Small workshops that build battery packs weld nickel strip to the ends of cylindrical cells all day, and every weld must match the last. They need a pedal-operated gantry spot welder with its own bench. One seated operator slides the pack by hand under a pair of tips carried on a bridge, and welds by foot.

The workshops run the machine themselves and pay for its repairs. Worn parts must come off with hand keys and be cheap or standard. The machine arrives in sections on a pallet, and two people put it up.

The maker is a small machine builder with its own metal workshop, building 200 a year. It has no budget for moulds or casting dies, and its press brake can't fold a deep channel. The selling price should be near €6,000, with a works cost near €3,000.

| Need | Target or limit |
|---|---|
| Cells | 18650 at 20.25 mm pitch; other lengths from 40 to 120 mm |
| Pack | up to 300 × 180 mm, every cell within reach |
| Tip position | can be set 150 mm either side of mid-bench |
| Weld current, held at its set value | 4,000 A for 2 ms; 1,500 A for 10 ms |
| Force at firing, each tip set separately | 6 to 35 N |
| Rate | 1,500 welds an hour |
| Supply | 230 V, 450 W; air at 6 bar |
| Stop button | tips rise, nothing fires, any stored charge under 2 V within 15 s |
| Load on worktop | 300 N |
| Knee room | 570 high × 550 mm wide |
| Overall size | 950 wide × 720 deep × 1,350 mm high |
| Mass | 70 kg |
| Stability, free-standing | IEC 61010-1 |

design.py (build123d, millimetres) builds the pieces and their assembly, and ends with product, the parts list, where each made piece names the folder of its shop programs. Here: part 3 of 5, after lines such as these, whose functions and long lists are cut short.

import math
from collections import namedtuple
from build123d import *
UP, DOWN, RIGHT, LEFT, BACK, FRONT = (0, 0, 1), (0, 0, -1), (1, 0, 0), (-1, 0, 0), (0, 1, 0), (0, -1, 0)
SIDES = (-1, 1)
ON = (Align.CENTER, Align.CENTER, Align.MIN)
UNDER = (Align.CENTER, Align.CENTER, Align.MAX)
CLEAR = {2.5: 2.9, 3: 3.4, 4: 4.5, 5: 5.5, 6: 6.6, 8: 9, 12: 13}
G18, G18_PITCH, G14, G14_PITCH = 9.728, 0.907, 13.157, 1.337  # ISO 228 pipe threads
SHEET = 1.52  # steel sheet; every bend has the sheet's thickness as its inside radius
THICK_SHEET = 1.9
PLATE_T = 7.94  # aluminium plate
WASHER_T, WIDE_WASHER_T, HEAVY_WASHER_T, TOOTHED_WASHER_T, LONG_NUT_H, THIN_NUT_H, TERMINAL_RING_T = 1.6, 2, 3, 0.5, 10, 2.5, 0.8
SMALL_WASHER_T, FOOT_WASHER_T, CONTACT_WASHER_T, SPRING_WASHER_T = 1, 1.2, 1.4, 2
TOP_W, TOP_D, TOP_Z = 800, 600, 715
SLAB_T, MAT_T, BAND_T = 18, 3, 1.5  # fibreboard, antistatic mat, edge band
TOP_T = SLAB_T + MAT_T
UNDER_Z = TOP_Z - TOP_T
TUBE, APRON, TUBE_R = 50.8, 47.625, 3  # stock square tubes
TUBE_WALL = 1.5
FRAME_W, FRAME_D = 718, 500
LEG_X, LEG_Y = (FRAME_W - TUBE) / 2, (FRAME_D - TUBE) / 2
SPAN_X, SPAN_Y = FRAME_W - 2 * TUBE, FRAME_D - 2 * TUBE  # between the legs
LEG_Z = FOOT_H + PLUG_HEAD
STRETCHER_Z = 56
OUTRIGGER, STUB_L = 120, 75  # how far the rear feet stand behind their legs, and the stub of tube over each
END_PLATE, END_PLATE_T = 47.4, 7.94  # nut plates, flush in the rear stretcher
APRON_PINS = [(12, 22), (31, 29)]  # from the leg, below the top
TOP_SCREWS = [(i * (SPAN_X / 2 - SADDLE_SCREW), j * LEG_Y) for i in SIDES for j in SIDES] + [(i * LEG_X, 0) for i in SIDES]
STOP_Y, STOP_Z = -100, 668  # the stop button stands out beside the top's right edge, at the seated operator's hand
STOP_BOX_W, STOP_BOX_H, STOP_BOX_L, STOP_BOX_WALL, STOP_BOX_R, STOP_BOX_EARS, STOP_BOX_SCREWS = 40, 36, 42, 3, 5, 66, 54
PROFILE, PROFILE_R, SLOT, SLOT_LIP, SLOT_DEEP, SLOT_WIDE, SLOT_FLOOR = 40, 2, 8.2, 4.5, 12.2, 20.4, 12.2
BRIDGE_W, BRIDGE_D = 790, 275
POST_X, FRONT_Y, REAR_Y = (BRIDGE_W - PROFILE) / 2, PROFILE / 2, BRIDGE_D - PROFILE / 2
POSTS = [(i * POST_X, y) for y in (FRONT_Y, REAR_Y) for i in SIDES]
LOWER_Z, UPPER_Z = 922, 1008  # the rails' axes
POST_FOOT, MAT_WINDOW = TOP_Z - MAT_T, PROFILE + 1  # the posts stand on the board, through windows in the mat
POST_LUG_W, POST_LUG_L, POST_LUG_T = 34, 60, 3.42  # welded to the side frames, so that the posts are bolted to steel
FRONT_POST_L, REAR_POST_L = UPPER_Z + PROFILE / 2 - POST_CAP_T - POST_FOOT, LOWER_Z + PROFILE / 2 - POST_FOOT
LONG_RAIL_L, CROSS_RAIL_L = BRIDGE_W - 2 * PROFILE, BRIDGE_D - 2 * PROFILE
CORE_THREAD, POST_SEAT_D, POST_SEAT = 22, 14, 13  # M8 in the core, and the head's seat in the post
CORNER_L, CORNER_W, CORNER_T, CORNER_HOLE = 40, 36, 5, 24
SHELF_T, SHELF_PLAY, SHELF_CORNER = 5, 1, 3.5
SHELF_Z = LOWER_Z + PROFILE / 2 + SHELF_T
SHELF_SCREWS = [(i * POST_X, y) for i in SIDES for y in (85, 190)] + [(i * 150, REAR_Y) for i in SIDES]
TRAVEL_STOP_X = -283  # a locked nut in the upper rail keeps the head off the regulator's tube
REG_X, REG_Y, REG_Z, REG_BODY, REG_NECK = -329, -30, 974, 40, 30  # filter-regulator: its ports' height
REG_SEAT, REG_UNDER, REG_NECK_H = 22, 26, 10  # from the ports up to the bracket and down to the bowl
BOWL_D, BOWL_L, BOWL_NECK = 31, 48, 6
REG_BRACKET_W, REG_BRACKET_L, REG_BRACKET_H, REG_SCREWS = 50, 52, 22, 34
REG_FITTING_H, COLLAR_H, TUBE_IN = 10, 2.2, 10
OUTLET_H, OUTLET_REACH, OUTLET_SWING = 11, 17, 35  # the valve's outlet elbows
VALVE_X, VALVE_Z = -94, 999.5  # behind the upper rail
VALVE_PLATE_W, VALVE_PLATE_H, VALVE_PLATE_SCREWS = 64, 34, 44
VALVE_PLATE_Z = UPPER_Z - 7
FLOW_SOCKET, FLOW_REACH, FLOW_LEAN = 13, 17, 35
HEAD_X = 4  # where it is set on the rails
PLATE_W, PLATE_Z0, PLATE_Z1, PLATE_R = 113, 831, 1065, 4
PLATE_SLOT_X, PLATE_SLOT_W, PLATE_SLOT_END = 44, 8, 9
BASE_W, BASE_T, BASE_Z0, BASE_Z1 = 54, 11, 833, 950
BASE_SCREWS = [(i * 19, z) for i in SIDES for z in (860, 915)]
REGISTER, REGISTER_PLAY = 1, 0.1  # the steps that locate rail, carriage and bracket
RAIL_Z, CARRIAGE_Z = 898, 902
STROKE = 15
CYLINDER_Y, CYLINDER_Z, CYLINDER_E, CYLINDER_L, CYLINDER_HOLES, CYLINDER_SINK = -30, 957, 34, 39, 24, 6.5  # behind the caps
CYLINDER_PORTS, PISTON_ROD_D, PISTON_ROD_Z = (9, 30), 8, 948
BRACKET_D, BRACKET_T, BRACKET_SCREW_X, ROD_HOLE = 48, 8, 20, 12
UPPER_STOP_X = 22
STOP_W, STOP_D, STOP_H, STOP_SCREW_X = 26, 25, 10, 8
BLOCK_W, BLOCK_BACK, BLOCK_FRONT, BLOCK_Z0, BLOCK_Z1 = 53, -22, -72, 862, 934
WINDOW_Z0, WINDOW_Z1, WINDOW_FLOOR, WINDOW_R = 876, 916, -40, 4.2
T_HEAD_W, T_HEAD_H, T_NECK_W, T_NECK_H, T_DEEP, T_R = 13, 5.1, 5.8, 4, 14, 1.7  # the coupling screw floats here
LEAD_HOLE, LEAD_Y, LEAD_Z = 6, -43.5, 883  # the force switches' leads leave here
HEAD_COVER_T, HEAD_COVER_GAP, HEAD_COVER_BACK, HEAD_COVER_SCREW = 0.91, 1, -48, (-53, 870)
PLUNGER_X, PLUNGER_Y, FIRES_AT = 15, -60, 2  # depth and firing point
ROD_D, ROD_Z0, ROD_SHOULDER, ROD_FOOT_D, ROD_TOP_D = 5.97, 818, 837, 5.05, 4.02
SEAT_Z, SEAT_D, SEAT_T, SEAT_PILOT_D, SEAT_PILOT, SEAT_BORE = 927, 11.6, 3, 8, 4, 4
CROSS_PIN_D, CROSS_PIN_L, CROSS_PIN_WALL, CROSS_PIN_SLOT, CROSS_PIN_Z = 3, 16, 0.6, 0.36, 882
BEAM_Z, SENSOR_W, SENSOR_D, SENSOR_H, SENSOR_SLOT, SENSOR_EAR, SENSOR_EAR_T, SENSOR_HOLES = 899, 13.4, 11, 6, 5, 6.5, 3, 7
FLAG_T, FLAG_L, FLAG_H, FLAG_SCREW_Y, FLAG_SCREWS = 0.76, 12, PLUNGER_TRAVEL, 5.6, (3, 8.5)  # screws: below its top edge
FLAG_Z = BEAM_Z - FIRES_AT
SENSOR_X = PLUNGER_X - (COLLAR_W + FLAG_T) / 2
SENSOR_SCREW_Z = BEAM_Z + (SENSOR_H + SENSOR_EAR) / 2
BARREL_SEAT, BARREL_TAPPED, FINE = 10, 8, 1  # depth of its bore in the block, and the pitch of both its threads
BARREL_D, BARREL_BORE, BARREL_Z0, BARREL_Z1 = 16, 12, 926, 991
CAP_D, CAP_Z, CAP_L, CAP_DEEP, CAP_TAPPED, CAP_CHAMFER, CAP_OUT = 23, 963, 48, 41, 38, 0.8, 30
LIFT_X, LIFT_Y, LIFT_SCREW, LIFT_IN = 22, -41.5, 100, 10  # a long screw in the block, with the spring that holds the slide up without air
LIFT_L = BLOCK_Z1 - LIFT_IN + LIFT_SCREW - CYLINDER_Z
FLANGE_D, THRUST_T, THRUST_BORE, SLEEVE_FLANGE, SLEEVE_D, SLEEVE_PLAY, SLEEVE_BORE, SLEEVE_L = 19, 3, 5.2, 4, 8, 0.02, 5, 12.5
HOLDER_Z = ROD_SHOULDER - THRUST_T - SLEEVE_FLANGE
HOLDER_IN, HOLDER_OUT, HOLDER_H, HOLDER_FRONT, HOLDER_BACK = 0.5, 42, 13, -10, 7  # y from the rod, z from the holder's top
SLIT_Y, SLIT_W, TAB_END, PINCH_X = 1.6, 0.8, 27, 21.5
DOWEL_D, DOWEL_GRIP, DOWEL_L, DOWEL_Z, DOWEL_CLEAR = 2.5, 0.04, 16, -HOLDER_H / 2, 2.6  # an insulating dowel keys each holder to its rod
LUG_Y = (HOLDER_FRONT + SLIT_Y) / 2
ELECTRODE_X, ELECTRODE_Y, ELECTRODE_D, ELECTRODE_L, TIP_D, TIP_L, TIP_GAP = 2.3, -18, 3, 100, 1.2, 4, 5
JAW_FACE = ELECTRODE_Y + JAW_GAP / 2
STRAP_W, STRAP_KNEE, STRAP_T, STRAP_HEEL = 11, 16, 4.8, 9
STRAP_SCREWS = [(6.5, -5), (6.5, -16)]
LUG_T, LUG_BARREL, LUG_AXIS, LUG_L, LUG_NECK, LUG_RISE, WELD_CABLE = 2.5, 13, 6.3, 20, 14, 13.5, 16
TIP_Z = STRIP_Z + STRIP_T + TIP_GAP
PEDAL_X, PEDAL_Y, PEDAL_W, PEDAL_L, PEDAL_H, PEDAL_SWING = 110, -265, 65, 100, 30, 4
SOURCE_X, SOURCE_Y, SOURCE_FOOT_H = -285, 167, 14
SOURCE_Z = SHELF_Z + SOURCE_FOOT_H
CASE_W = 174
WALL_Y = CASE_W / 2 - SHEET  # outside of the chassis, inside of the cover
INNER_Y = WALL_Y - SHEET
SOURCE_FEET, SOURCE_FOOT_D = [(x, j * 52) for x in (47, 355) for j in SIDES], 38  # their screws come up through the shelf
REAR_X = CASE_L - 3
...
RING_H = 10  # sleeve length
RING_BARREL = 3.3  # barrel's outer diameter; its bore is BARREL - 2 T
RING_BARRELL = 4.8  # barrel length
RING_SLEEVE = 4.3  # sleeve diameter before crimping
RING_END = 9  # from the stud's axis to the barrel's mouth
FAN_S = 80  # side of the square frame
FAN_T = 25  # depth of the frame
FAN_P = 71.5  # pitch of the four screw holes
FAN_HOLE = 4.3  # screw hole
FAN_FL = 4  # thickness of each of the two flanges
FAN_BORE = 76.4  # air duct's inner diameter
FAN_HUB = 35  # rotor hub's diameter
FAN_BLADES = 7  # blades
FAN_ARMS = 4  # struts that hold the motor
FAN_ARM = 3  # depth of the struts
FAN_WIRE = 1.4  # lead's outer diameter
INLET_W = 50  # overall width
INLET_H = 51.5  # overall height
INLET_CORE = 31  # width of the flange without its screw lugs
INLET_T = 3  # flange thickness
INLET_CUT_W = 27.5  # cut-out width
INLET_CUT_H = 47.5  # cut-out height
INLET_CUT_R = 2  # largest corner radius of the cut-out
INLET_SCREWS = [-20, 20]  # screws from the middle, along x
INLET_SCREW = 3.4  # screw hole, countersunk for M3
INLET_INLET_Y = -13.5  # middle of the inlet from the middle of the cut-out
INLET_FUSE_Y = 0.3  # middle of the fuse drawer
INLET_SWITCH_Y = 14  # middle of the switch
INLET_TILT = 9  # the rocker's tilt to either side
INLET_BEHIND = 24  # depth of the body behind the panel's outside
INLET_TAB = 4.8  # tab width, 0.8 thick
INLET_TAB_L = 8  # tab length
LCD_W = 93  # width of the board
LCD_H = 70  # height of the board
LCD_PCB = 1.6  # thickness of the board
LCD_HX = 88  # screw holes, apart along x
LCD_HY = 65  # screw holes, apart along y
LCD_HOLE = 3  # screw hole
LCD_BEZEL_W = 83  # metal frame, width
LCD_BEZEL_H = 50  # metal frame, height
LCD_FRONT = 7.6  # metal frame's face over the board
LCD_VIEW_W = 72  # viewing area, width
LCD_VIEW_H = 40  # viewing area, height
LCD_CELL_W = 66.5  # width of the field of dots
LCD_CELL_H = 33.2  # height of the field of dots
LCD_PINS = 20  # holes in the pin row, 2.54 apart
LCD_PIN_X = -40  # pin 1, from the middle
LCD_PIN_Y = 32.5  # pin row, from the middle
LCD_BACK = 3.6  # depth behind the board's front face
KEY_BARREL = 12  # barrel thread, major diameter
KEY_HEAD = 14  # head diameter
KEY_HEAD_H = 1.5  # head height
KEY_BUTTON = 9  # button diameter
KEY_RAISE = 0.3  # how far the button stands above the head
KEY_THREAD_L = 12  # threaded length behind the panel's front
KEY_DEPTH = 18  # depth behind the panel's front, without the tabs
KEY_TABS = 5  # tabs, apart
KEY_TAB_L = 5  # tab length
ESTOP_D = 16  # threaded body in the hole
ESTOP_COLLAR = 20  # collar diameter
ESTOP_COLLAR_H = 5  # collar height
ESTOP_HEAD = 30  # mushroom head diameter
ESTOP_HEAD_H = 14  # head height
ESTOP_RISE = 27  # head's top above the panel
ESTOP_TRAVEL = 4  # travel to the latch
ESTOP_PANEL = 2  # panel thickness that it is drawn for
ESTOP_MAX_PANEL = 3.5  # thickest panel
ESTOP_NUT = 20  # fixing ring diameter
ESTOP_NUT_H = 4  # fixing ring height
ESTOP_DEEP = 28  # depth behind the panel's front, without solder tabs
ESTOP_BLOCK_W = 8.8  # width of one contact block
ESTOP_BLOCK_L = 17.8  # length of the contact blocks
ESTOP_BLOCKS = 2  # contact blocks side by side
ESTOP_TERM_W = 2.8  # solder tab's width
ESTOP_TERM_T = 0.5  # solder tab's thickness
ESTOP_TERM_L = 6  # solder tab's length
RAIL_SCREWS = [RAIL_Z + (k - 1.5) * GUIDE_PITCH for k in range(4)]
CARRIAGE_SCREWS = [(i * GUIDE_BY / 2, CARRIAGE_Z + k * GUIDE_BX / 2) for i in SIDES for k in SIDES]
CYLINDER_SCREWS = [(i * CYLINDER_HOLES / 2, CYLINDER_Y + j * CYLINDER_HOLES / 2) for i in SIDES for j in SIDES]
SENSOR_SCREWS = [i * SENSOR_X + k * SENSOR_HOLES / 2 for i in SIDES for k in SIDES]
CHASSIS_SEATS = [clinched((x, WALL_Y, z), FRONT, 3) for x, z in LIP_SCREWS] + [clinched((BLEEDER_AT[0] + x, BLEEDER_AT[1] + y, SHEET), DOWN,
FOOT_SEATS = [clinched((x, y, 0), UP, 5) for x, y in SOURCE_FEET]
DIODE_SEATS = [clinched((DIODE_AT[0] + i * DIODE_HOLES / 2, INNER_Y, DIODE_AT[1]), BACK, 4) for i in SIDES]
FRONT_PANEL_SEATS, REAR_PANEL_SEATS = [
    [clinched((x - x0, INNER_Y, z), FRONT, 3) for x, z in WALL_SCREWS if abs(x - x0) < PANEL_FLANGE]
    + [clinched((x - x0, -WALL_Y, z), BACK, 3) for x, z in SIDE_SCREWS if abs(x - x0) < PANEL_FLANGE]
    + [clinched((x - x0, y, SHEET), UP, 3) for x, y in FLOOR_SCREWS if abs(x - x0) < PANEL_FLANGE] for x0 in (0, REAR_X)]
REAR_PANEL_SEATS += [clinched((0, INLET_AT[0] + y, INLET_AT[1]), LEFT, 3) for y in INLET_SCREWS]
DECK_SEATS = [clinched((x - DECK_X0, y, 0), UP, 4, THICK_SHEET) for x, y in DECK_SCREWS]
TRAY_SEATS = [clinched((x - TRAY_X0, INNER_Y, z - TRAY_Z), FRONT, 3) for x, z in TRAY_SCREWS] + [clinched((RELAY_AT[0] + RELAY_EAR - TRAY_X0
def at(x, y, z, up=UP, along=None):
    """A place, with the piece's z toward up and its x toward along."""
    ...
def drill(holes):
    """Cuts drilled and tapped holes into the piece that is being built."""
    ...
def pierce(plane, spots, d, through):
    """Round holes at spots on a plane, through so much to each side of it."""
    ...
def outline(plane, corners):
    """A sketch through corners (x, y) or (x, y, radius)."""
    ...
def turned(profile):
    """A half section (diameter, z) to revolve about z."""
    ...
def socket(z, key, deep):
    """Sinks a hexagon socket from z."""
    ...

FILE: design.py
def make_dump_relay():
    with BuildPart() as relay:
        Box(*RELAY, align=ON)
        with BuildSketch():
            SlotCenterPoint((RELAY_EAR / 2, 0), (RELAY_EAR, 0), 12)
        extrude(amount=RELAY_EAR_T)
        pierce(Plane.XY, [(RELAY_EAR, 0)], CLEAR[3], RELAY_EAR_T)
        with Locations(*[(x, y, RELAY[2]) for x, y in RELAY_BLADES.values()]):
            Box(6.3, 0.8, RELAY_BLADE, align=ON)
    return relay.part


def make_fuse_block():  # its feed tab lies round the origin, and its two ways leave at the top
    with BuildPart() as block:
        Box(2 * FUSES_TAB, 12, TERMINAL_RING_T, align=ON)
        Hole(5.3 / 2)
        with Locations((-FUSES_TAB, 0, 0)):
            Box(FUSES_L, FUSES_W, FUSES_H, align=(Align.MAX, Align.CENTER, Align.MIN))
        with Locations((-FUSES_TAB - 0.6 * FUSES_L, 0, 0)):  # the fuses' grips
            with GridLocations(0, FUSES_PITCH, 1, 2):
                Box(11, 3.8, FUSES_H + 4, align=ON)
    return block.part


def make_current_sensor():
    with BuildPart() as sensor:
        Box(20, 20, PICKUP_T, align=ON)
        Hole(CLEAR[3] / 2)
    return sensor.part


def pole_y(pole):
    return (pole - (HEADER_POLES + 1) / 2) * HEADER_PITCH


def make_header(code):  # its mouth is at x = 0
    wide = HEADER_POLES * HEADER_PITCH
    with BuildPart() as header:
        Box(HEADER_D, wide + 2, HEADER_H, align=(Align.MAX, Align.CENTER, Align.MIN))
        with Locations((0, 0, 1.3)):
            Box(PLUG_NOSE, wide, HEADER_H - 2.6, align=(Align.MAX, Align.CENTER, Align.MIN), mode=Mode.SUBTRACT)
        with Locations((0, pole_y(code), 1.3)):
            Box(PLUG_NOSE, CODE_RIB, CODE_RIB, align=(Align.MAX, Align.CENTER, Align.MIN))
    return header.part


def make_terminal_plug(code):
    wide = HEADER_POLES * HEADER_PITCH
    with BuildPart() as plug:
        with Locations((0, 0, PLUG_H / 2 - 2)):
            Box(PLUG_OUT, wide + 2, PLUG_H, align=(Align.MIN, Align.CENTER, Align.CENTER))
        with Locations((0, 0, 1.3)):
            Box(PLUG_NOSE, wide + CONTACT_GRIP, HEADER_H - 2.6, align=(Align.MAX, Align.CENTER, Align.MIN))
        with Locations((0, pole_y(code), 1.3)):
            Box(PLUG_NOSE, CODE_RIB + 0.4, CODE_RIB + 0.2, align=(Align.MAX, Align.CENTER, Align.MIN), mode=Mode.SUBTRACT)
        with Locations((PLUG_OUT, 0, PLUG_H / 2 - 2)):
            with GridLocations(0, HEADER_PITCH, 1, HEADER_POLES):
                Box(8, 3, 4, mode=Mode.SUBTRACT)
    return plug.part


def make_appliance_plug():  # IEC 60320 C13, with its nose toward -z
    with BuildPart() as plug:
        extrude(outline(Plane.XY, [(-12.3, -8.3), (12.3, -8.3), (12.3, 3.3), (7.3, 8.3), (-7.3, 8.3), (-12.3, 3.3)]), amount=16, dir=DOWN)
        with Locations((-7, -2, -16), (7, -2, -16), (0, 2, -16)):
            Box(2 - CONTACT_GRIP, 4, 15, align=ON, mode=Mode.SUBTRACT)
        with BuildSketch():
            RectangleRounded(27, 19, 3)
        with BuildSketch(Plane.XY.offset(30)):
            RectangleRounded(18, 14, 3)
        loft()
        Cylinder(5, 42, align=ON)
    return plug.part


def make_mains_plug():  # CEE 7/7, with its pins toward -z
    with BuildPart() as plug:
        revolve(turned([(0, 0), (36, 0), (36, 20), (22, 34), (11, 50), (0, 50)]), Axis.Z)
        with GridLocations(19, 0, 2, 1):
            Cylinder(2.4, 19, align=UNDER)
    return plug.part


def guide_section(length, play):  # the rail's section, grown by the play, drawn along x
    w, n, h = GUIDE_WR / 2 + play, GUIDE_WAIST / 2 + play, GUIDE_HR
    with BuildPart() as bar:
        with BuildSketch(Plane.YZ):
            with BuildLine():
                Polyline((0, -play), (w, -play), (w, h * 0.45), (n, h * 0.58), (n, h * 0.68), (w, h * 0.8), (w, h * 0.95 + play), (w - h * 0.05, h + play), (0, h + play), close=True)
            make_face()
            mirror(about=Plane.YZ)
        extrude(amount=length / 2, both=True)
    return bar.part


def make_guide_rail():
    count = int((GUIDE_L - 2 * GUIDE_END) // GUIDE_PITCH) + 1
    with BuildPart() as rail:
        add(guide_section(GUIDE_L, 0))
        with Locations((0, 0, GUIDE_HR)):
            with GridLocations(GUIDE_PITCH, 1, count, 1):
                CounterBoreHole(GUIDE_HOLE / 2, GUIDE_HEAD / 2, GUIDE_SINK)
    return rail.part

def make_guide_carriage():
    with BuildPart() as carriage:
        with Locations((0, 0, GUIDE_H)):
            Box(GUIDE_LB, GUIDE_W, GUIDE_H - GUIDE_GAP, align=UNDER)
        chamfer(carriage.edges().filter_by(Axis.X).group_by(Axis.Z)[-1], GUIDE_H * 0.02)
        with Locations((0, 0, GUIDE_GAP)):  # the plastic end caps, a little smaller than the block
            Box(GUIDE_LC, GUIDE_W * 0.97, (GUIDE_H - GUIDE_GAP) * 0.95, align=ON)
        with Locations((GUIDE_LC / 2 - GUIDE_H * 0.04, 0, GUIDE_GAP), (GUIDE_H * 0.04 - GUIDE_LC / 2, 0, GUIDE_GAP)):  # the line between cap and end seal
            Box(0.3, GUIDE_W, GUIDE_H, align=ON, mode=Mode.SUBTRACT)
            Box(0.3, GUIDE_W * 0.94, (GUIDE_H - GUIDE_GAP) * 0.92, align=ON)
        add(guide_section(GUIDE_LC, 0.15), mode=Mode.SUBTRACT)
        with Locations((0, 0, GUIDE_H - GUIDE_DEEP / 2)):
            with GridLocations(GUIDE_BX, GUIDE_BY, 2, 2):
                Cylinder(GUIDE_TH / 2, GUIDE_DEEP, mode=Mode.SUBTRACT)
    return carriage.part


def make_bush():
    with BuildPart() as bush:
        with Locations((0, 0, BUSH_T - BUSH_L)):
            Cylinder(BUSH_OD / 2, BUSH_L, align=ON)
        Cylinder(BUSH_FLANGE / 2, BUSH_T, align=ON)
        Cylinder(BUSH_BORE / 2, 3 * BUSH_L, mode=Mode.SUBTRACT)
        rims = bush.edges().filter_by(GeomType.CIRCLE).group_by(Axis.Z)
        chamfer(rims[0] + rims[-1], BUSH_CH)
    return bush.part


def make_slot_nut(thread):
    low = TNUT_W / 2 - (TNUT_B - TNUT_EDGE)  # half the width of the underside, between 45 degree bevels
    with BuildPart() as nut:
        with BuildSketch(Plane.YZ.offset(-TNUT_END)):
            with BuildLine():
                Polyline((-TNUT_W / 2, 0), (-TNUT_W / 2, -TNUT_EDGE), (-low, -TNUT_B), (low, -TNUT_B), (TNUT_W / 2, -TNUT_EDGE), (TNUT_W / 2, 0),
                         (TNUT_NECK / 2, 0), (TNUT_NECK / 2, TNUT_RIB), (-TNUT_NECK / 2, TNUT_RIB), (-TNUT_NECK / 2, 0), close=True)
            make_face()
        extrude(amount=TNUT_L)
        with Locations((TNUT_L - TNUT_END - TNUT_BALL / 2 - 0.6, 0, TNUT_BALL / 2 - TNUT_B - TNUT_OUT)):
            Sphere(TNUT_BALL / 2)  # the sprung ball, which presses on the groove's floor
        Cylinder(thread / 2, 4 * TNUT_B, mode=Mode.SUBTRACT)
    return nut.part


def make_wood_insert():
    with BuildPart() as insert:
        Cylinder(INSERT_D / 2, INSERT_L, align=UNDER)
        chamfer(insert.edges().group_by(Axis.Z)[0], 1)
        Hole(6 / 2)
        socket(0, 6.2, INSERT_DRIVE)
    return insert.part


def make_valve_body():
    with BuildPart() as body:
        Box(VALVE_BODY, VALVE_TALL, VALVE_W, align=ON)
        fillet(body.edges().filter_by(Axis.X), 1)
        pierce(Plane.XY, [(i * VALVE_HX, VALVE_HY) for i in SIDES], VALVE_HOLE, VALVE_W)
        drill([Drilling((x, j * VALVE_TALL / 2, VALVE_W / 2), (0, -j, 0), G18, VALVE_DEEP) for j, xs in ((1, VALVE_OUTLETS), (-1, VALVE_EXHAUSTS + [VALVE_SUPPLY])) for x in xs])
    return body.part


def make_valve_ends():
    with BuildPart() as ends:
        for side, long in ((1, VALVE_PILOT), (-1, VALVE_COVER)):
            with Locations((side * (VALVE_BODY + long) / 2, 0, VALVE_W / 2)):
                Box(long, VALVE_TALL - 1, VALVE_W - 0.6)
        fillet(ends.edges().filter_by(Axis.X), 1)
        with Locations(at((VALVE_BODY + VALVE_PILOT) / 2, VALVE_TALL / 2 - 0.5, VALVE_W / 2, BACK)):  # the button that switches the valve by hand
            Cylinder(3.2, 4, mode=Mode.SUBTRACT)
            Cylinder(2.5, 4)
    return ends.part


def make_valve_coil():
    x, top, z = VALVE_BODY / 2 + VALVE_PILOT, VALVE_TALL / 2 - 1, VALVE_W / 2
    with BuildPart() as coil:
        with Locations((x + VALVE_COIL / 2 + 0.1, top - VALVE_COIL / 2, z)):
            Box(VALVE_COIL - 0.2, VALVE_COIL, VALVE_W - 0.4)
        with Locations((x + VALVE_COIL / 2 + 0.5, top + 13, z)):
            Box(VALVE_COIL - 1, 26, VALVE_W - 2)  # the plug
        with Locations(at(x + VALVE_COIL + 2, top + 15, z, RIGHT)):
            Cylinder(6.5, 12)  # its cable gland
            Cylinder(3.5, 13, mode=Mode.SUBTRACT)
        with Locations(at(x + VALVE_COIL + 1.5, top - VALVE_COIL / 2, z, RIGHT)):
            Cylinder(6, 5)  # the nut that holds the coil
        with Locations(at(x + VALVE_COIL / 2, top + 26, z, BACK)):
            Cylinder(2.5, 3, mode=Mode.SUBTRACT)  # the plug's screw, sunk
        chamfer(coil.edges().filter_by(Axis.Y), 0.8)
    return coil.part


def make_gauge_stem():
    with BuildPart() as stem:
        Box(GAUGE_SW, GAUGE_SW, GAUGE_NECK, align=ON)  # the spanner flats
        Cylinder(GAUGE_TD / 2, GAUGE_TL - GAUGE_TIP, align=UNDER)
        chamfer(stem.edges().group_by(Axis.Z)[0], GAUGE_PITCH / 2)
        Cylinder(GAUGE_TIPD / 2, GAUGE_TL, align=UNDER)
        Cylinder(GAUGE_TIPD / 4, GAUGE_TL + 2, align=UNDER, mode=Mode.SUBTRACT)
    return stem.part


def make_gauge_case():
    with BuildPart() as case:
        with Locations((0, 0, GAUGE_NECK)):
            Cylinder(GAUGE_D / 2 - 1, GAUGE_DEPTH, align=ON)
        fillet(case.edges().group_by(Axis.Z)[0], 2)
        with Locations((0, 0, GAUGE_NECK + GAUGE_DEPTH - 6)):
            Cylinder(GAUGE_D / 2, 6, align=ON)  # the ring that holds the window
        fillet(case.edges().group_by(Axis.Z)[-1], 0.9)
        with Locations((0, 0, GAUGE_NECK + GAUGE_DEPTH - 5)):
            Cylinder(GAUGE_D / 2 - 2.5, 5, align=ON, mode=Mode.SUBTRACT)
    return case.part


def make_gauge_dial():
    with BuildPart() as dial:
        with BuildSketch(Plane.XY.offset(GAUGE_NECK + GAUGE_DEPTH - 5)):
            Circle(GAUGE_D / 2 - 2.6)
            with PolarLocations(GAUGE_D * 0.385, 51, -45, 270, endpoint=True):
                Rectangle(GAUGE_D * 0.03, GAUGE_D * 0.005, mode=Mode.SUBTRACT)  # the scale's ticks
            with PolarLocations(GAUGE_D * 0.37, 11, -45, 270, endpoint=True):
                Rectangle(GAUGE_D * 0.06, GAUGE_D * 0.012, mode=Mode.SUBTRACT)
        extrude(amount=0.5)
    return dial.part


def make_gauge_pointer():
    with BuildPart() as pointer:
        with BuildSketch(Plane.XY.offset(GAUGE_NECK + GAUGE_DEPTH - 4.3)):
            Circle(GAUGE_D * 0.05)
            with Locations(Location((0, 0, 0), (0, 0, GAUGE_REST))):
                Polygon((-GAUGE_D * 0.025, -GAUGE_D * 0.13), (GAUGE_D * 0.025, -GAUGE_D * 0.13), (GAUGE_D * 0.004, GAUGE_D * 0.36), (-GAUGE_D * 0.004, GAUGE_D * 0.36), align=None)
        extrude(amount=0.5)
    return pointer.part


def make_ring_terminal():
    with BuildPart() as terminal:
        with BuildSketch():
            Circle(RING_B / 2)
            with Locations((RING_F / 2 - 0.1, 0)):
                Rectangle(RING_F - 0.2, 0.85 * RING_BARREL)  # the neck, which runs into the barrel
            Circle(RING_HOLE / 2, mode=Mode.SUBTRACT)
        extrude(amount=RING_T)
        with BuildSketch(Plane.YZ.offset(RING_END - RING_BARRELL)):
            with Locations((0, RING_BARREL / 2)):
                Circle(RING_BARREL / 2)
                Circle(RING_BARREL / 2 - RING_T, mode=Mode.SUBTRACT)
        extrude(amount=RING_BARRELL)
    return terminal.part


def make_ring_sleeve():
    with BuildPart() as sleeve:
        with BuildSketch(Plane.YZ.offset(RING_F)):
            with Locations((0, RING_BARREL / 2)):
                Circle(RING_SLEEVE / 2)
                Circle(RING_BARREL / 2 + 0.03, mode=Mode.SUBTRACT)
        extrude(amount=RING_H)
        fillet(sleeve.edges().filter_by(GeomType.CIRCLE).group_by(Axis.X)[-1].sort_by(SortBy.RADIUS)[-1], 0.2)
    return sleeve.part


def make_fan_frame():
    with BuildPart() as frame:
        with BuildSketch(Plane.XY, Plane.XY.offset(FAN_T - FAN_FL)):
            RectangleRounded(FAN_S, FAN_S, (FAN_S - FAN_P) * 0.42)
        extrude(amount=FAN_FL)
        with Locations((0, 0, FAN_T / 2)):
            Cylinder(FAN_S / 2 - 0.2, FAN_T)
            Cylinder(FAN_BORE / 2, FAN_T, mode=Mode.SUBTRACT)
        with Locations((0, 0, FAN_ARM / 2)):
            Cylinder(FAN_HUB / 2, FAN_ARM)  # motor's base, with the circuit board inside
        reach = (FAN_BORE + 1 - FAN_HUB) / 2 + 1
        for k in range(FAN_ARMS):
            with Locations(Location((0, 0, 0), (0, 0, 360 / FAN_ARMS * k - 90)) * Location((FAN_HUB / 2 - 1 + reach / 2, 0, FAN_ARM / 2))):
                Box(reach, 2 * FAN_WIRE + 1.4, FAN_ARM)
        with Locations(*[(x, y, FAN_T / 2) for x in (-FAN_P / 2, FAN_P / 2) for y in (-FAN_P / 2, FAN_P / 2)]):
            Cylinder(FAN_HOLE / 2, FAN_T, mode=Mode.SUBTRACT)
        with Locations((0, -FAN_HUB / 2 + 1 - FAN_S / 2, FAN_WIRE / 2)):
            Box(2 * FAN_WIRE + 0.1, FAN_S, FAN_WIRE + 0.1, mode=Mode.SUBTRACT)  # the leads' channel, out through the flange
    return frame.part


def make_fan_rotor():
    low, high = FAN_ARM + 0.4, FAN_T - 0.5
    tall, tip = high - low - 0.8, FAN_BORE / 2 - 0.012 * FAN_S - 0.1
    with BuildPart() as blade:
        for r, lean in ((FAN_HUB / 2 - 0.6, 48), (tip + 2, 28)):
            c, s = math.cos(math.radians(lean)), math.sin(math.radians(lean))
            half = tall / s / 2 * 0.94
            with BuildSketch(Plane((r, 0, (low + high) / 2), (0, c, s), (1, 0, 0))):
                with BuildLine():
                    ThreePointArc((-half, 0), (0, half * 0.14 + 0.5 + FAN_S / 150), (half, 0))
                    ThreePointArc((half, 0), (0, half * 0.14), (-half, 0))
                make_face()
        loft()
        with Locations((0, 0, (low + high) / 2)):
            Cylinder(tip, high - low, mode=Mode.INTERSECT)
    with BuildPart() as rotor:
        with Locations((0, 0, (low + high) / 2)):
            Cylinder(FAN_HUB / 2, high - low)
        fillet(rotor.edges().group_by(Axis.Z)[-1], FAN_HUB * 0.04)
        for k in range(FAN_BLADES):
            add(blade.part.rotate(Axis.Z, 360 / FAN_BLADES * k))
    return rotor.part


def make_fan_leads():
    start, end = -FAN_HUB / 2 + 0.9, -FAN_S / 2 - 12  # as far as they leave the frame
    with BuildPart() as leads:
        with Locations(*[Location((x, (start + end) / 2, FAN_WIRE / 2), (90, 0, 0)) for x in (-FAN_WIRE / 2, FAN_WIRE / 2)]):
            Cylinder(FAN_WIRE / 2 - 0.02, start - end)
    return leads.part


def make_inlet():
    floor = INLET_T - 16.5  # the pins stand on it
    with BuildPart() as inlet:
        with BuildSketch():
            RectangleRounded(INLET_CORE, INLET_H, 2)
            for x in INLET_SCREWS:
                with Locations((x, 0)):
                    Circle(INLET_W / 2 - abs(x))
            make_hull()
        extrude(amount=INLET_T)
        with BuildSketch():
            RectangleRounded(INLET_CUT_W - 0.4, INLET_CUT_H - 0.4, INLET_CUT_R + 0.3)
        extrude(amount=-INLET_BEHIND)
        with BuildSketch(Plane.XY.offset(INLET_T)):
            with Locations((0, INLET_INLET_Y)):
                Polygon((-12.3, -8.3), (12.3, -8.3), (12.3, 3.3), (7.3, 8.3), (-7.3, 8.3), (-12.3, 3.3), align=None)
        extrude(amount=-16.5, mode=Mode.SUBTRACT)
        with Locations((-7, INLET_INLET_Y - 2, floor - 0.5), (7, INLET_INLET_Y - 2, floor - 0.5), (0, INLET_INLET_Y + 2, floor - 0.5)):
            Box(2, 4, 15.5, align=ON)
        with Locations((-7, INLET_INLET_Y - 2, -INLET_BEHIND), (7, INLET_INLET_Y - 2, -INLET_BEHIND), (0, INLET_INLET_Y + 2, -INLET_BEHIND), *[(x, INLET_SWITCH_Y + y, -INLET_BEHIND) for x in (-4, 4) for y in (-3.5, 3.5)]):
            Box(0.8, INLET_TAB, 2 * INLET_TAB_L)
        with Locations((0, INLET_SWITCH_Y, INLET_T)):
            Box(19.2, 13, 18, mode=Mode.SUBTRACT)  # the rocker's well
        for x in INLET_SCREWS:
            with Locations((x, 0, INLET_T)):
                CounterSinkHole(INLET_SCREW / 2, 3.2)
        with BuildSketch(Plane.XY.offset(INLET_T)):  # the fuse drawer, with a notch to pull it out
            with Locations((0, INLET_FUSE_Y)):
                Rectangle(24, 8)
                Rectangle(23, 7, mode=Mode.SUBTRACT)
            with Locations((0, INLET_FUSE_Y - 3)):
                Rectangle(7, 2)
        extrude(amount=-1.5, mode=Mode.SUBTRACT)
    return inlet.part


def make_inlet_rocker():
    with BuildPart() as rocker:
        with BuildSketch(Plane.XZ):
            Polygon((-8.8, 3.2), (0, 1.8), (8.8, 3.2), (8.2, -3), (-8.2, -3), align=None)
        extrude(amount=6.3, both=True)
    return rocker.part.moved(Location((0, INLET_SWITCH_Y, INLET_T - 1), (0, -INLET_TILT, 0)))


def make_lcd_board():
    with BuildPart() as board:
        with Locations((0, 0, -LCD_PCB / 2)):
            Box(LCD_W, LCD_H, LCD_PCB)
        with GridLocations(LCD_HX, LCD_HY, 2, 2):
            Hole(LCD_HOLE / 2)
        with Locations(*[(LCD_PIN_X + 2.54 * i, LCD_PIN_Y, 0) for i in range(LCD_PINS)]):
            Hole(0.5)
    return board.part


def make_lcd_bezel():
    with BuildPart() as bezel:
        with Locations((0, 0, LCD_FRONT / 2)):
            Box(LCD_BEZEL_W, LCD_BEZEL_H, LCD_FRONT)
        with Locations((0, 0, LCD_FRONT / 2 - 0.25)):
            Box(LCD_BEZEL_W - 1, LCD_BEZEL_H - 1, LCD_FRONT - 0.5, mode=Mode.SUBTRACT)
        with Locations((0, 0, LCD_FRONT)):
            Box(LCD_VIEW_W, LCD_VIEW_H, 2, mode=Mode.SUBTRACT)
    return bezel.part


def make_lcd_screen():
    with BuildPart() as screen:
        with Locations((0, 0, LCD_FRONT / 2 - 0.25)):
            Box(LCD_BEZEL_W - 1, LCD_BEZEL_H - 1, LCD_FRONT - 0.5)  # the glass and the light guide behind it
        with Locations((0, 0, LCD_FRONT - 0.5)):
            Box(LCD_CELL_W, LCD_CELL_H, 0.5)  # the field of dots
    return screen.part


def make_lcd_chips():
    with BuildPart() as chips:
        with Locations((-LCD_W / 5, -2, -(LCD_PCB + LCD_BACK) / 2), (LCD_W / 5, -2, -(LCD_PCB + LCD_BACK) / 2)):
            Cylinder(8, LCD_BACK - LCD_PCB)  # bare chips under drops of epoxy
        fillet(chips.edges().group_by(Axis.Z)[0], 1.5)
    return chips.part


def make_key():
    with BuildPart() as key:
        Cylinder(KEY_HEAD / 2, KEY_HEAD_H, align=ON)
        chamfer(key.edges().group_by(Axis.Z)[-1], 0.8)
        Cylinder(KEY_BUTTON / 2, KEY_HEAD_H + KEY_RAISE, align=ON)
        Cylinder(KEY_BARREL / 2, KEY_THREAD_L, align=UNDER)
        Cylinder(KEY_BARREL / 2 - 1, KEY_DEPTH, align=UNDER)
        with GridLocations(KEY_TABS, 0, 2, 1):
            Box(0.5, 2.2, KEY_DEPTH + KEY_TAB_L, align=UNDER)
    return key.part


def make_estop_body():
    with BuildPart() as body:
        Cylinder(ESTOP_COLLAR / 2, ESTOP_COLLAR_H, align=ON)
        fillet(body.edges().group_by(Axis.Z)[-1], 1.2)
        Cylinder(ESTOP_D / 2, ESTOP_MAX_PANEL + ESTOP_NUT_H + 2, align=UNDER)
        with Locations((0, 0, ESTOP_COLLAR_H)):
            Cylinder(0.41 * ESTOP_D + 0.15, 2 * ESTOP_TRAVEL + 2, mode=Mode.SUBTRACT)  # the head's stem slides here
    return body.part


def make_estop_head():
    with BuildPart() as head:
        with Locations((0, 0, ESTOP_RISE - ESTOP_HEAD_H / 2)):
            Cylinder(ESTOP_HEAD / 2, ESTOP_HEAD_H)
        fillet(head.edges().group_by(Axis.Z)[-1], 0.5 * ESTOP_HEAD_H)
        fillet(head.edges().group_by(Axis.Z)[0], 1.5)
        with Locations((0, 0, ESTOP_COLLAR_H - 0.8)):
            Cylinder(0.41 * ESTOP_D, ESTOP_RISE - ESTOP_COLLAR_H - 2, align=ON)
    return head.part


def make_estop_nut():
    with BuildPart() as nut:
        with Locations((0, 0, -ESTOP_PANEL - ESTOP_NUT_H / 2)):
            Cylinder(ESTOP_NUT / 2, ESTOP_NUT_H)
            with PolarLocations(ESTOP_NUT / 2, 12):
                Cylinder(0.05 * ESTOP_NUT, ESTOP_NUT_H, mode=Mode.SUBTRACT)
            Cylinder(ESTOP_D / 2, ESTOP_NUT_H, mode=Mode.SUBTRACT)
    return nut.part


def make_estop_contacts():
    top = -ESTOP_MAX_PANEL - ESTOP_NUT_H - 2
    with BuildPart() as contacts:
        with Locations((0, 0, top - 3)):
            Box(ESTOP_COLLAR, ESTOP_COLLAR, 6)  # coupling on the body's end
        fillet(contacts.edges().filter_by(Axis.Z), 2)
        with Locations((0, 0, (top - 6 - ESTOP_DEEP) / 2)):
            with GridLocations(ESTOP_BLOCK_W, 0, ESTOP_BLOCKS, 1):
                Box(ESTOP_BLOCK_W - 0.3, ESTOP_BLOCK_L, ESTOP_DEEP + top - 6)
        with Locations((0, 0, -ESTOP_DEEP - ESTOP_TERM_L / 2)):
            with GridLocations(ESTOP_BLOCK_W, ESTOP_BLOCK_L - 1.6 * ESTOP_TERM_W, ESTOP_BLOCKS, 2):
                Box(ESTOP_TERM_W, ESTOP_TERM_T, ESTOP_TERM_L)
    return contacts.part


# Where the copies stand
def within(frame, places):
    return [frame * place for place in places]


def behind(frame, seats):
    """Clinch nuts, each on the far side of its seat."""
    return [frame * at(*seat.at, seat.along) * Pos(Z=seat.depth) for seat in seats]


def on_plungers(z, up=UP):
    return [HEAD * at(i * PLUNGER_X, PLUNGER_Y, z, up) for i in SIDES]


STOP_SCREW_L, COUPLING_Z = (30, 20), BLOCK_Z1 - T_NECK_H
STRAP_FRONT = PLUNGER_Y + JAW_FACE - STRAP_T
HEAD, SOURCE, REGULATOR = at(HEAD_X, -PLATE_T, 0), at(SOURCE_X, SOURCE_Y, SOURCE_Z), at(REG_X, REG_Y, REG_Z)
VALVE = at(VALVE_X, PROFILE + PLATE_T + VALVE_W, VALVE_Z, FRONT)
BOARD = SOURCE * at(PCB_X, PCB_Y, PCB_Z, BACK)
DISPLAY = SOURCE * at(SHEET - SCREEN_STANDOFF - LCD_PCB, 0, SCREEN_Z, LEFT, FRONT)
INLET, FAN = SOURCE * at(REAR_X, *INLET_AT, RIGHT), SOURCE * at(REAR_X - SHEET, *FAN_AT, LEFT, FRONT)
GAUGE, STOP_BOX = REGULATOR * at(0, -REG_BODY / 2, 0, FRONT), at(FRAME_W / 2, STOP_Y, STOP_Z, RIGHT)
STOP_SWITCH = STOP_BOX * Pos(Z=STOP_BOX_L)
KEYS = [SOURCE * at(-BEZEL_T, y, KEY_Z, LEFT) for y in KEY_YS]
FEET = [(i * LEG_X, y) for i in SIDES for y in (-LEG_Y, LEG_Y + OUTRIGGER)]
LONG_RAILS = [(FRONT_Y, UPPER_Z), (FRONT_Y, LOWER_Z), (REAR_Y, LOWER_Z)]
CORNERS = ([at(i * LONG_RAIL_L / 2, FRONT_Y, UPPER_Z - PROFILE / 2, DOWN, (-i, 0, 0)) for i in SIDES]
           + [at(i * POST_X, (BRIDGE_D + j * CROSS_RAIL_L) / 2, LOWER_Z - PROFILE / 2, DOWN, (0, -j, 0)) for j in SIDES for i in SIDES])
TOP_WASHERS = [at(x, y, UNDER_Z - (APRON + SHEET if y else TUBE_WALL), DOWN) for x, y in TOP_SCREWS]
PLATE_WASHERS = [HEAD * at(i * PLATE_SLOT_X, 0, z, FRONT, (i, 0, 0)) for z in (UPPER_Z, LOWER_Z) for i in SIDES]
REG_PORTS = [REGULATOR * at(i * REG_BODY / 2, 0, 0, (i, 0, 0)) for i in SIDES]
VALVE_PORTS = [VALVE * at(x, VALVE_TALL / 2, VALVE_W / 2, BACK, LEFT) * Rot(Z=-OUTLET_SWING) for x in VALVE_OUTLETS]
ELBOW = VALVE * at(VALVE_SUPPLY, -VALVE_TALL / 2, VALVE_W / 2, FRONT, LEFT)
FLOW_CONTROLS = [HEAD * at(-CYLINDER_E / 2, CYLINDER_Y, CYLINDER_Z + z, LEFT, (0, math.sin(math.radians(lean)), math.cos(math.radians(lean)))) for z, lean in zip(CYLINDER_PORTS, (FLOW_LEAN, 0))]
HOLDERS = HEAD * at(0, PLUNGER_Y, HOLDER_Z)
HEAD_LUGS = [HOLDERS * at(i * HOLDER_OUT, LUG_Y, -HOLDER_H / 2, (i, 0, 0), (0, i, 0)) for i in SIDES]
SENSE_RINGS = [HEAD * at(i * STRAP_SCREWS[0][0], STRAP_FRONT, HOLDER_Z + STRAP_SCREWS[0][1], FRONT, UP) for i in SIDES]
OUTPUT_POSTS = [SOURCE * at(x, INNER_Y, POST_Z, BACK) for x in POST_XS]
SOURCE_LUGS = [post * at(0, 0, POST_FLANGE, UP, LEFT) * Rot(Z=-droop) for post, droop in zip(OUTPUT_POSTS, (20, 50))]
EARTH_RINGS = within(SOURCE, [at(EARTH_STUD[0], y, EARTH_STUD[1], up, way) for y, up, way in ((INNER_Y, FRONT, UP), (WALL_Y, BACK, DOWN), (INNER_Y - TERMINAL_RING_T, FRONT, DOWN))]
                     + [at(REAR_X - SHEET, *PANEL_EARTH, LEFT, BACK)])  # inlet, bridge, and both ends of the rear panel's lead
EARTH_WASHERS = [place * Pos(Z=TERMINAL_RING_T) for place in EARTH_RINGS[1:]] + [SOURCE * at(REAR_X, *PANEL_EARTH, RIGHT)]
BRIDGE_EARTH, PROBE = at(BRIDGE_EARTH_X, BRIDGE_D + CONTACT_WASHER_T, LOWER_Z, BACK, UP), SOURCE * at(SINK_X + THERMISTOR[0], SINK_Y + THERMISTOR[1], SINK_Z, UP, FRONT)
PICKUP = SOURCE * at(MINUS_DROP_X + BUS_T, 0, PICKUP_Z, RIGHT)
DIODE, FUSES = SOURCE * at(DIODE_AT[0], INNER_Y, DIODE_AT[1], FRONT), SOURCE * at(CAN_XS[-1], -PLUS_Y, BUS_Z + BUS_T)
DIODE_RINGS = [DIODE * at(i * DIODE_POLES / 2, 0, DIODE_H, UP, FRONT) for i in SIDES]
POST_RINGS = [SOURCE * at(x, TAB_Y - BUS_T, POST_Z, FRONT, way) for x, way in zip(POST_XS, ((1, 0, 1), UP))]
CAN_SEATS = [(x, j * y, BUS_Z + BUS_T) for x in CAN_XS for y in (MINUS_Y, PLUS_Y) for j in SIDES]
POLE_SEATS = [(x, y, POLE_Z + BUS_T + TERMINAL_RING_T) for x in MODULE_XS for y in (SOURCE_POLE_Y, DRAIN_POLE_Y)]
BAR_TAPS = [(CAN_XS[-1], -MINUS_Y, BUS_Z + BUS_T), POLE_SEATS[0], (CAN_XS[-1], -PLUS_Y, BUS_Z + BUS_T)]  # two ring terminals, and the fuses
BAR_RINGS = [SOURCE * at(*seat, UP, way) for seat, way in zip(BAR_TAPS, (RIGHT, (-0.6, -0.8, 0)))]
DUMP_RELAY = SOURCE * at(*RELAY_AT, TRAY_Z, DOWN)
CHARGER_SEAT, SUPPLY_SEAT = SOURCE * at(*CHARGER_AT, TRAY_Z + SHEET), SOURCE * at(*SUPPLY_AT, TRAY_Z + SHEET, UP, FRONT)
HEADERS = [BOARD * at(HEADER_X, y, PCB_T) for y in HEADER_YS]
PEDAL, MAINS_PLUG = at(PEDAL_X, PEDAL_Y, 0), at(390, 440, 18, FRONT)

PLACES = {
    "Front leg": [at(i * LEG_X, -LEG_Y, LEG_Z) for i in SIDES],
    "Rear leg": [at(i * LEG_X, LEG_Y, LEG_Z, UP, (i, 0, 0)) for i in SIDES],
    "Side rail": [at(i * LEG_X, 0, UNDER_Z - TUBE / 2) for i in SIDES],
    "Side stretcher": [at(i * LEG_X, 0, STRETCHER_Z) for i in SIDES],
    "Outrigger": [at(i * LEG_X, LEG_Y + OUTRIGGER / 2, STRETCHER_Z) for i in SIDES],
    "Foot stub": [at(i * LEG_X, LEG_Y + OUTRIGGER, LEG_Z) for i in SIDES],
    "Saddle": [at(i * SPAN_X / 2, j * LEG_Y, UNDER_Z, UP, (-i, 0, 0)) for i in SIDES for j in SIDES],
    "Post lug": [at(x, y, UNDER_Z - POST_LUG_T, UP, (x, 0, 0)) for x, y in POSTS],
    "Leg plug": [at(x, y, LEG_Z) for x, y in FEET],
    "Tube cap": [at(i * LEG_X, y, z, way) for i in SIDES for y, z, way in ((LEG_Y, LEG_Z, UP), (LEG_Y + OUTRIGGER, LEG_Z + STUB_L, DOWN))],
    "Levelling foot": [at(x, y, 0) for x, y in FEET],
    "Rear stretcher": [at(0, LEG_Y, STRETCHER_Z)],
    "End plate": [at(i * (SPAN_X / 2 - END_PLATE_T), LEG_Y, STRETCHER_Z, (i, 0, 0)) for i in SIDES],
    "Stretcher screw": [at(i * (SPAN_X / 2 + TUBE_WALL), LEG_Y, STRETCHER_Z, (i, 0, 0)) for i in SIDES],
    "Apron": [at(0, j * LEG_Y, UNDER_Z - APRON / 2) for j in SIDES],
    "Apron pin": [at(i * (SPAN_X / 2 - x), j * LEG_Y, UNDER_Z - z, BACK) for j in SIDES for i in SIDES for x, z in APRON_PINS],
    "Apron spacer": [at(x, y, UNDER_Z) for x, y in TOP_SCREWS[:4]],
    "Top board": [at(0, 0, UNDER_Z)],
    "Mat": [at(0, 0, UNDER_Z + SLAB_T)],
    "Long edge band": [at(0, j * (TOP_D - BAND_T) / 2, TOP_Z - TOP_T / 2) for j in SIDES],
    "Short edge band": [at(i * (TOP_W - BAND_T) / 2, 0, TOP_Z - TOP_T / 2, UP, BACK) for i in SIDES],
    "Wood insert": [at(x, y, UNDER_Z, DOWN) for x, y in TOP_SCREWS],
    "Top washer": TOP_WASHERS,
    "Top screw": [place * Pos(Z=WASHER_T) for place in TOP_WASHERS[:4]],
    "Side top screw": [place * Pos(Z=WASHER_T) for place in TOP_WASHERS[4:]],
    "Front post": [at(i * POST_X, FRONT_Y, POST_FOOT, UP, (i, 0, 0)) for i in SIDES],
    "Rear post": [at(i * POST_X, REAR_Y, POST_FOOT, UP, (i, 0, 0)) for i in SIDES],
    "Post cap": [at(i * POST_X, FRONT_Y, POST_FOOT + FRONT_POST_L) for i in SIDES],
    "Post sleeve": [at(x, y, UNDER_Z) for x, y in POSTS],
    "Post washer": [at(x, y, UNDER_Z - POST_LUG_T, DOWN) for x, y in POSTS],
    "Post screw": [at(x, y, UNDER_Z - POST_LUG_T - WIDE_WASHER_T, DOWN) for x, y in POSTS],
    "Long rail": [at(0, y, z, RIGHT) for y, z in LONG_RAILS],
    "Rail screw": [at(i * (BRIDGE_W / 2 - POST_SEAT), y, z, (i, 0, 0)) for y, z in LONG_RAILS for i in SIDES],
    "Cross rail": [at(i * POST_X, BRIDGE_D / 2, LOWER_Z, BACK) for i in SIDES],
    "Corner bracket": CORNERS,
    "Corner screw": [corner * place for corner in CORNERS for place in (at(CORNER_HOLE, 0, CORNER_T), at(CORNER_T, 0, CORNER_HOLE, RIGHT))],
    "Rail T-nut": [corner * at(CORNER_HOLE, 0, -SLOT_LIP) for corner in CORNERS],
    "Post T-nut": [corner * at(-SLOT_LIP, 0, CORNER_HOLE, RIGHT, UP) for corner in CORNERS],
    "Shelf": [at(0, 0, SHELF_Z - SHELF_T)],
    "Shelf screw": [at(x, y, SHELF_Z) for x, y in SHELF_SCREWS],
    "Shelf T-nut": [at(x, y, SHELF_Z - SHELF_T - SLOT_LIP, UP, RIGHT if y == REAR_Y else BACK) for x, y in SHELF_SCREWS],
    "Earth T-nut": [at(BRIDGE_EARTH_X, BRIDGE_D - SLOT_LIP, LOWER_Z, BACK)],
    "Contact washer": [BRIDGE_EARTH * Pos(Z=-CONTACT_WASHER_T)],
    "Bridge earth terminal": [BRIDGE_EARTH],
    "Bridge earth washer": [BRIDGE_EARTH * Pos(Z=TERMINAL_RING_T)],
    "Bridge earth screw": [BRIDGE_EARTH * Pos(Z=TERMINAL_RING_T + SMALL_WASHER_T)],
    "Travel stop nut": [at(TRAVEL_STOP_X, SLOT_LIP, UPPER_Z, FRONT)],
    "Travel stop screw": [at(TRAVEL_STOP_X, SLOT_DEEP - 10, UPPER_Z, FRONT)],
    "Regulator bracket": [at(REG_X, 0, REG_Z + REG_SEAT)],
    "Regulator screw": [at(REG_X + i * REG_SCREWS / 2, -THICK_SHEET, UPPER_Z, FRONT) for i in SIDES],

    "Regulator T-nut": [at(REG_X + i * REG_SCREWS / 2, SLOT_LIP, UPPER_Z, FRONT) for i in SIDES],
    "Regulator body": [REGULATOR],
    "Regulator knob": [REGULATOR * Pos(Z=REG_SEAT + REG_NECK_H)],
    "Regulator nut": [REGULATOR * Pos(Z=REG_SEAT + THICK_SHEET)],
    "Filter bowl": [REGULATOR * Pos(Z=-REG_UNDER)],
    "Filter element": [REGULATOR * Pos(Z=-REG_UNDER)],
    "Filter drain": [REGULATOR * Pos(Z=-REG_UNDER - BOWL_L)],
    **dict.fromkeys(("Gauge stem", "Gauge case", "Gauge dial", "Gauge pointer"), [GAUGE]),
    "Regulator fitting": REG_PORTS,
    "Regulator fitting collar": [place * Pos(Z=REG_FITTING_H) for place in REG_PORTS],
    "Valve plate": [at(VALVE_X, PROFILE, VALVE_PLATE_Z)],
    "Valve plate screw": [at(VALVE_X + i * VALVE_PLATE_SCREWS / 2, PROFILE + PLATE_T, UPPER_Z, BACK) for i in SIDES],
    "Valve T-nut": [at(VALVE_X + i * VALVE_PLATE_SCREWS / 2, PROFILE - SLOT_LIP, UPPER_Z, BACK) for i in SIDES],
    **dict.fromkeys(("Valve body", "Valve ends"), [VALVE]),
    "Valve coil": [VALVE * at(0, 0, VALVE_W, DOWN)],
    "Valve screw": [VALVE * at(i * VALVE_HX, VALVE_HY, 0, DOWN) for i in SIDES],
    "Valve fitting": VALVE_PORTS,
    "Valve elbow": [ELBOW],
    "Silencer": [VALVE * at(x, -VALVE_TALL / 2, VALVE_W / 2, FRONT) for x in VALVE_EXHAUSTS],
    "Plate T-nut": [place * Pos(Z=-PLATE_T - SLOT_LIP) for place in PLATE_WASHERS],
    "Plate washer": PLATE_WASHERS,
    "Plate screw": [place * Pos(Z=HEAVY_WASHER_T) for place in PLATE_WASHERS],
    "Slotted plate": [HEAD * Pos(Z=PLATE_Z0)],
    "Head base": [HEAD * Pos(Z=BASE_Z0)],
    "Base screw": [HEAD * at(x, PLATE_T, z, BACK) for x, z in BASE_SCREWS],
    "Guide rail": [HEAD * at(0, REGISTER - BASE_T, RAIL_Z, FRONT, UP)],
    "Guide screw": [HEAD * at(0, REGISTER - BASE_T - GUIDE_HR + GUIDE_SINK, z, FRONT) for z in RAIL_SCREWS],
    "Cylinder bracket": [HEAD * Pos(Z=CYLINDER_Z - BRACKET_T)],
    "Bracket screw": [HEAD * at(i * BRACKET_SCREW_X, -BASE_T / 2, CYLINDER_Z) for i in SIDES],
    "Air cylinder": [HEAD * at(0, CYLINDER_Y, CYLINDER_Z)],
    "Cylinder screw": [HEAD * at(x, y, CYLINDER_Z + CYLINDER_L - CYLINDER_SINK) for x, y in CYLINDER_SCREWS],
    **dict.fromkeys(("Flow control needle", "Flow control body"), FLOW_CONTROLS),
    "Flow control collar": [place * at(FLOW_REACH, 0, FLOW_SOCKET, RIGHT) for place in FLOW_CONTROLS],
    "Stop block": [HEAD * at(0, -BASE_T, BASE_Z0)],
    "Stop block screw": [HEAD * at(i * STOP_SCREW_X, -BASE_T - STOP_D, BASE_Z0 + STOP_H / 2, FRONT) for i in SIDES],
    "Upper stop screw": [HEAD * at(UPPER_STOP_X, CYLINDER_Y, BLOCK_Z1 + STOP_SCREW_L[0])],
    "Lower stop screw": [HEAD * at(0, CYLINDER_Y, BLOCK_Z0 - STROKE - STOP_SCREW_L[1], DOWN)],
    "Stop lock nut": within(HEAD, [at(UPPER_STOP_X, CYLINDER_Y, CYLINDER_Z - BRACKET_T, DOWN, BACK), at(0, CYLINDER_Y, BASE_Z0 + STOP_H)]),
    "Guide carriage": [HEAD * at(0, REGISTER - BASE_T, CARRIAGE_Z, FRONT, UP)],
    "Piston rod": [HEAD * at(0, CYLINDER_Y, PISTON_ROD_Z)],
    "Coupling screw": [HEAD * at(0, CYLINDER_Y, COUPLING_Z, DOWN)],
    "Coupling nut": [HEAD * at(0, CYLINDER_Y, PISTON_ROD_Z - LONG_NUT_H)],
    "Lift spring": [HEAD * at(LIFT_X, LIFT_Y, CYLINDER_Z)],
    "Lift screw": [HEAD * at(LIFT_X, LIFT_Y, CYLINDER_Z + LIFT_L)],
    "Spring block": [HEAD * Pos(Z=BLOCK_Z0)],
    "Block screw": [HEAD * at(x, WINDOW_FLOOR, z, FRONT) for x, z in CARRIAGE_SCREWS],
    "Bush": on_plungers(BLOCK_Z1 - BARREL_SEAT) + on_plungers(BLOCK_Z0, DOWN),
    "Force switch": [HEAD * at(i * SENSOR_X, WINDOW_FLOOR, BEAM_Z) for i in SIDES],
    "Switch screw": [HEAD * at(x, WINDOW_FLOOR - SENSOR_EAR_T, SENSOR_SCREW_Z, FRONT) for x in SENSOR_SCREWS],
    "Lead bush": [HEAD * at(-BLOCK_W / 2, LEAD_Y, LEAD_Z, LEFT)],
    "Barrel": on_plungers(BARREL_Z0),
    "Force spring": on_plungers(SEAT_Z + SEAT_T),
    "Force cap": on_plungers(CAP_Z),
    "Head cover": [HEAD * Pos(Z=BLOCK_Z0)],
    "Head cover screw": [HEAD * at(i * (BLOCK_W / 2 + HEAD_COVER_T), *HEAD_COVER_SCREW, (i, 0, 0)) for i in SIDES],
    "Plunger rod": on_plungers(ROD_Z0),
    "Spring seat": on_plungers(SEAT_Z),
    "Collar": on_plungers(WINDOW_Z0),
    "Cross pin": [HEAD * at(i * PLUNGER_X, PLUNGER_Y - CROSS_PIN_L / 2, CROSS_PIN_Z, FRONT) for i in SIDES],
    "Flag": [HEAD * at(i * SENSOR_X, PLUNGER_Y + FLAG_SCREW_Y, FLAG_Z) for i in SIDES],
    "Flag screw": [HEAD * at(i * (SENSOR_X - FLAG_T / 2), PLUNGER_Y + FLAG_SCREW_Y, FLAG_Z - z, (-i, 0, 0)) for i in SIDES for z in FLAG_SCREWS],
    "Thrust washer": on_plungers(ROD_SHOULDER - THRUST_T),
    "Insulating sleeve": on_plungers(HOLDER_Z),
    **dict.fromkeys(("Left holder", "Right holder", "Left tip clamp", "Right tip clamp"), [HOLDERS]),
    "Pinch screw": [HOLDERS * at(i * PINCH_X, HOLDER_FRONT, -HOLDER_H / 2, FRONT) for i in SIDES],
    "Holder dowel": [HOLDERS * at(i * PLUNGER_X, (HOLDER_FRONT + HOLDER_BACK) / 2, DOWEL_Z, FRONT) for i in SIDES],
    "Pole leaf": [HOLDERS * Pos(-HOLDER_IN)],
    "Clamp screw": [HEAD * at(i * x, STRAP_FRONT - ring, HOLDER_Z + z, FRONT) for i in SIDES for (x, z), ring in zip(STRAP_SCREWS, (RING_T, 0))],
    **dict.fromkeys(("Sense terminal", "Sense sleeve", "Sense resistor"), SENSE_RINGS),
    "Electrode": [HEAD * at(i * ELECTRODE_X, PLUNGER_Y + ELECTRODE_Y, TIP_Z) for i in SIDES],
    "Flag lug": HEAD_LUGS,
    "Lug washer": [place * Pos(Z=LUG_T) for place in HEAD_LUGS],
    "Lug screw": [place * Pos(Z=LUG_T + WASHER_T) for place in HEAD_LUGS],
    **dict.fromkeys(("Chassis", "Case cover", "Front panel", "Bezel"), [SOURCE]),
    "Rear panel": [SOURCE * Pos(REAR_X)],
    "Source foot": [SOURCE * at(x, y, 0) for x, y in SOURCE_FEET],
    "Foot nut": behind(SOURCE, FOOT_SEATS),
    "Chassis nut": behind(SOURCE, CHASSIS_SEATS),
    "Diode nut": behind(SOURCE, DIODE_SEATS),
    "Front panel nut": behind(SOURCE, FRONT_PANEL_SEATS),
    "Rear panel nut": behind(SOURCE * Pos(REAR_X), REAR_PANEL_SEATS),
    "Deck nut": behind(SOURCE * at(DECK_X0, 0, SHEET), DECK_SEATS),
    "Tray nut": behind(SOURCE * at(TRAY_X0, 0, TRAY_Z), TRAY_SEATS),
    "Foot washer": [SOURCE * at(x, y, -SOURCE_FOOT_H - SHELF_T, DOWN) for x, y in SOURCE_FEET],
    "Foot screw": [SOURCE * at(x, y, -SOURCE_FOOT_H - SHELF_T - FOOT_WASHER_T, DOWN) for x, y in SOURCE_FEET],
    "Panel screw": within(SOURCE, [at(x, y, 0, DOWN) for x, y in FLOOR_SCREWS] + [at(x, WALL_Y, z, BACK) for x, z in WALL_SCREWS]),
    "Cover screw": within(SOURCE, [at(x, -CASE_W / 2, z, FRONT) for x, z in SIDE_SCREWS] + [at(x, CASE_W / 2, z, BACK) for x, z in LIP_SCREWS]),
    "Bezel screw": [SOURCE * at(SHEET, y, z, RIGHT) for y, z in BEZEL_SCREWS],
    **dict.fromkeys(("Display board", "Display frame", "Display screen", "Display chips"), [DISPLAY]),
    "Display standoff": [DISPLAY * at(i * LCD_HX / 2, k * LCD_HY / 2, -LCD_PCB - SCREEN_STANDOFF) for i in SIDES for k in SIDES],
    "Display screw": [DISPLAY * at(i * LCD_HX / 2, k * LCD_HY / 2, 0) for i in SIDES for k in SIDES],
    "Key": KEYS,
    "Key nut": [key * at(0, 0, -BEZEL_WALL, DOWN) for key in KEYS],
    **dict.fromkeys(("Stop button body", "Stop button head", "Stop button contacts"), [STOP_SWITCH]),
    "Stop button nut": [STOP_SWITCH * Pos(Z=ESTOP_PANEL - STOP_BOX_WALL)],
    "Stop box": [STOP_BOX],
    "Stop box screw": [STOP_BOX * at(i * STOP_BOX_SCREWS / 2, 0, STOP_BOX_WALL) for i in SIDES],
    "Capacitor deck": [SOURCE * at(DECK_X0, 0, SHEET)],
    "Deck screw": [SOURCE * at(x, y, 0, DOWN) for x, y in DECK_SCREWS],
    "Capacitor": [SOURCE * at(x, y, DECK_Z) for x, y in CANS],
    "Capacitor nut": [SOURCE * at(x, y, DECK_Z - THICK_SHEET, DOWN) for x, y in CANS],
    "Heat sink": [SOURCE * at(SINK_X, SINK_Y, SHEET)],
    "Sink screw": [SOURCE * at(SINK_X + x, SINK_Y + y, 0, DOWN) for x, y in SINK_SCREWS],
    "MOSFET module": [SOURCE * at(x, SINK_Y, SINK_Z) for x in MODULE_XS],
    "Module screw": [SOURCE * at(x, SINK_Y + j * MODULE_HOLES / 2, SINK_Z + MODULE_FLANGE) for x in MODULE_XS for j in SIDES],
    "Thermistor": [PROBE],
    "Thermistor screw": [PROBE * Pos(Z=TERMINAL_RING_T)],
    **dict.fromkeys(("Plus bar", "Minus bar"), [SOURCE * Pos(Z=BUS_Z)]),
    "Output bar": [SOURCE * at(POST_XS[1], 0, POLE_Z)],
    "Surge clamp": [SOURCE * at(x, (SOURCE_POLE_Y + DRAIN_POLE_Y) / 2, POLE_Z + BUS_T) for x in MODULE_XS],
    "Bar terminal": BAR_RINGS,
    "Fuse block": [FUSES],
    "Bar screw": [SOURCE * at(*seat) * Pos(Z=TERMINAL_RING_T if seat in BAR_TAPS else 0) for seat in CAN_SEATS + POLE_SEATS],
    "Freewheel diode": [DIODE],
    "Diode screw": [DIODE * at(i * DIODE_HOLES / 2, 0, DIODE_FLANGE) for i in SIDES],
    "Diode terminal": DIODE_RINGS,
    "Diode terminal screw": [place * Pos(Z=TUBE_LUG_T) for place in DIODE_RINGS],
    "Post terminal": POST_RINGS,
    "Current sensor": [PICKUP],
    "Sensor screw": [PICKUP * Pos(Z=PICKUP_T)],
    "Terminal plate": [SOURCE * at(TERMINAL_X, INNER_Y, POST_Z)],
    "Terminal plate screw": [SOURCE * at(TERMINAL_X + x, WALL_Y, POST_Z + z, BACK) for x, z in TERMINAL_SCREWS],
    "Output post": OUTPUT_POSTS,
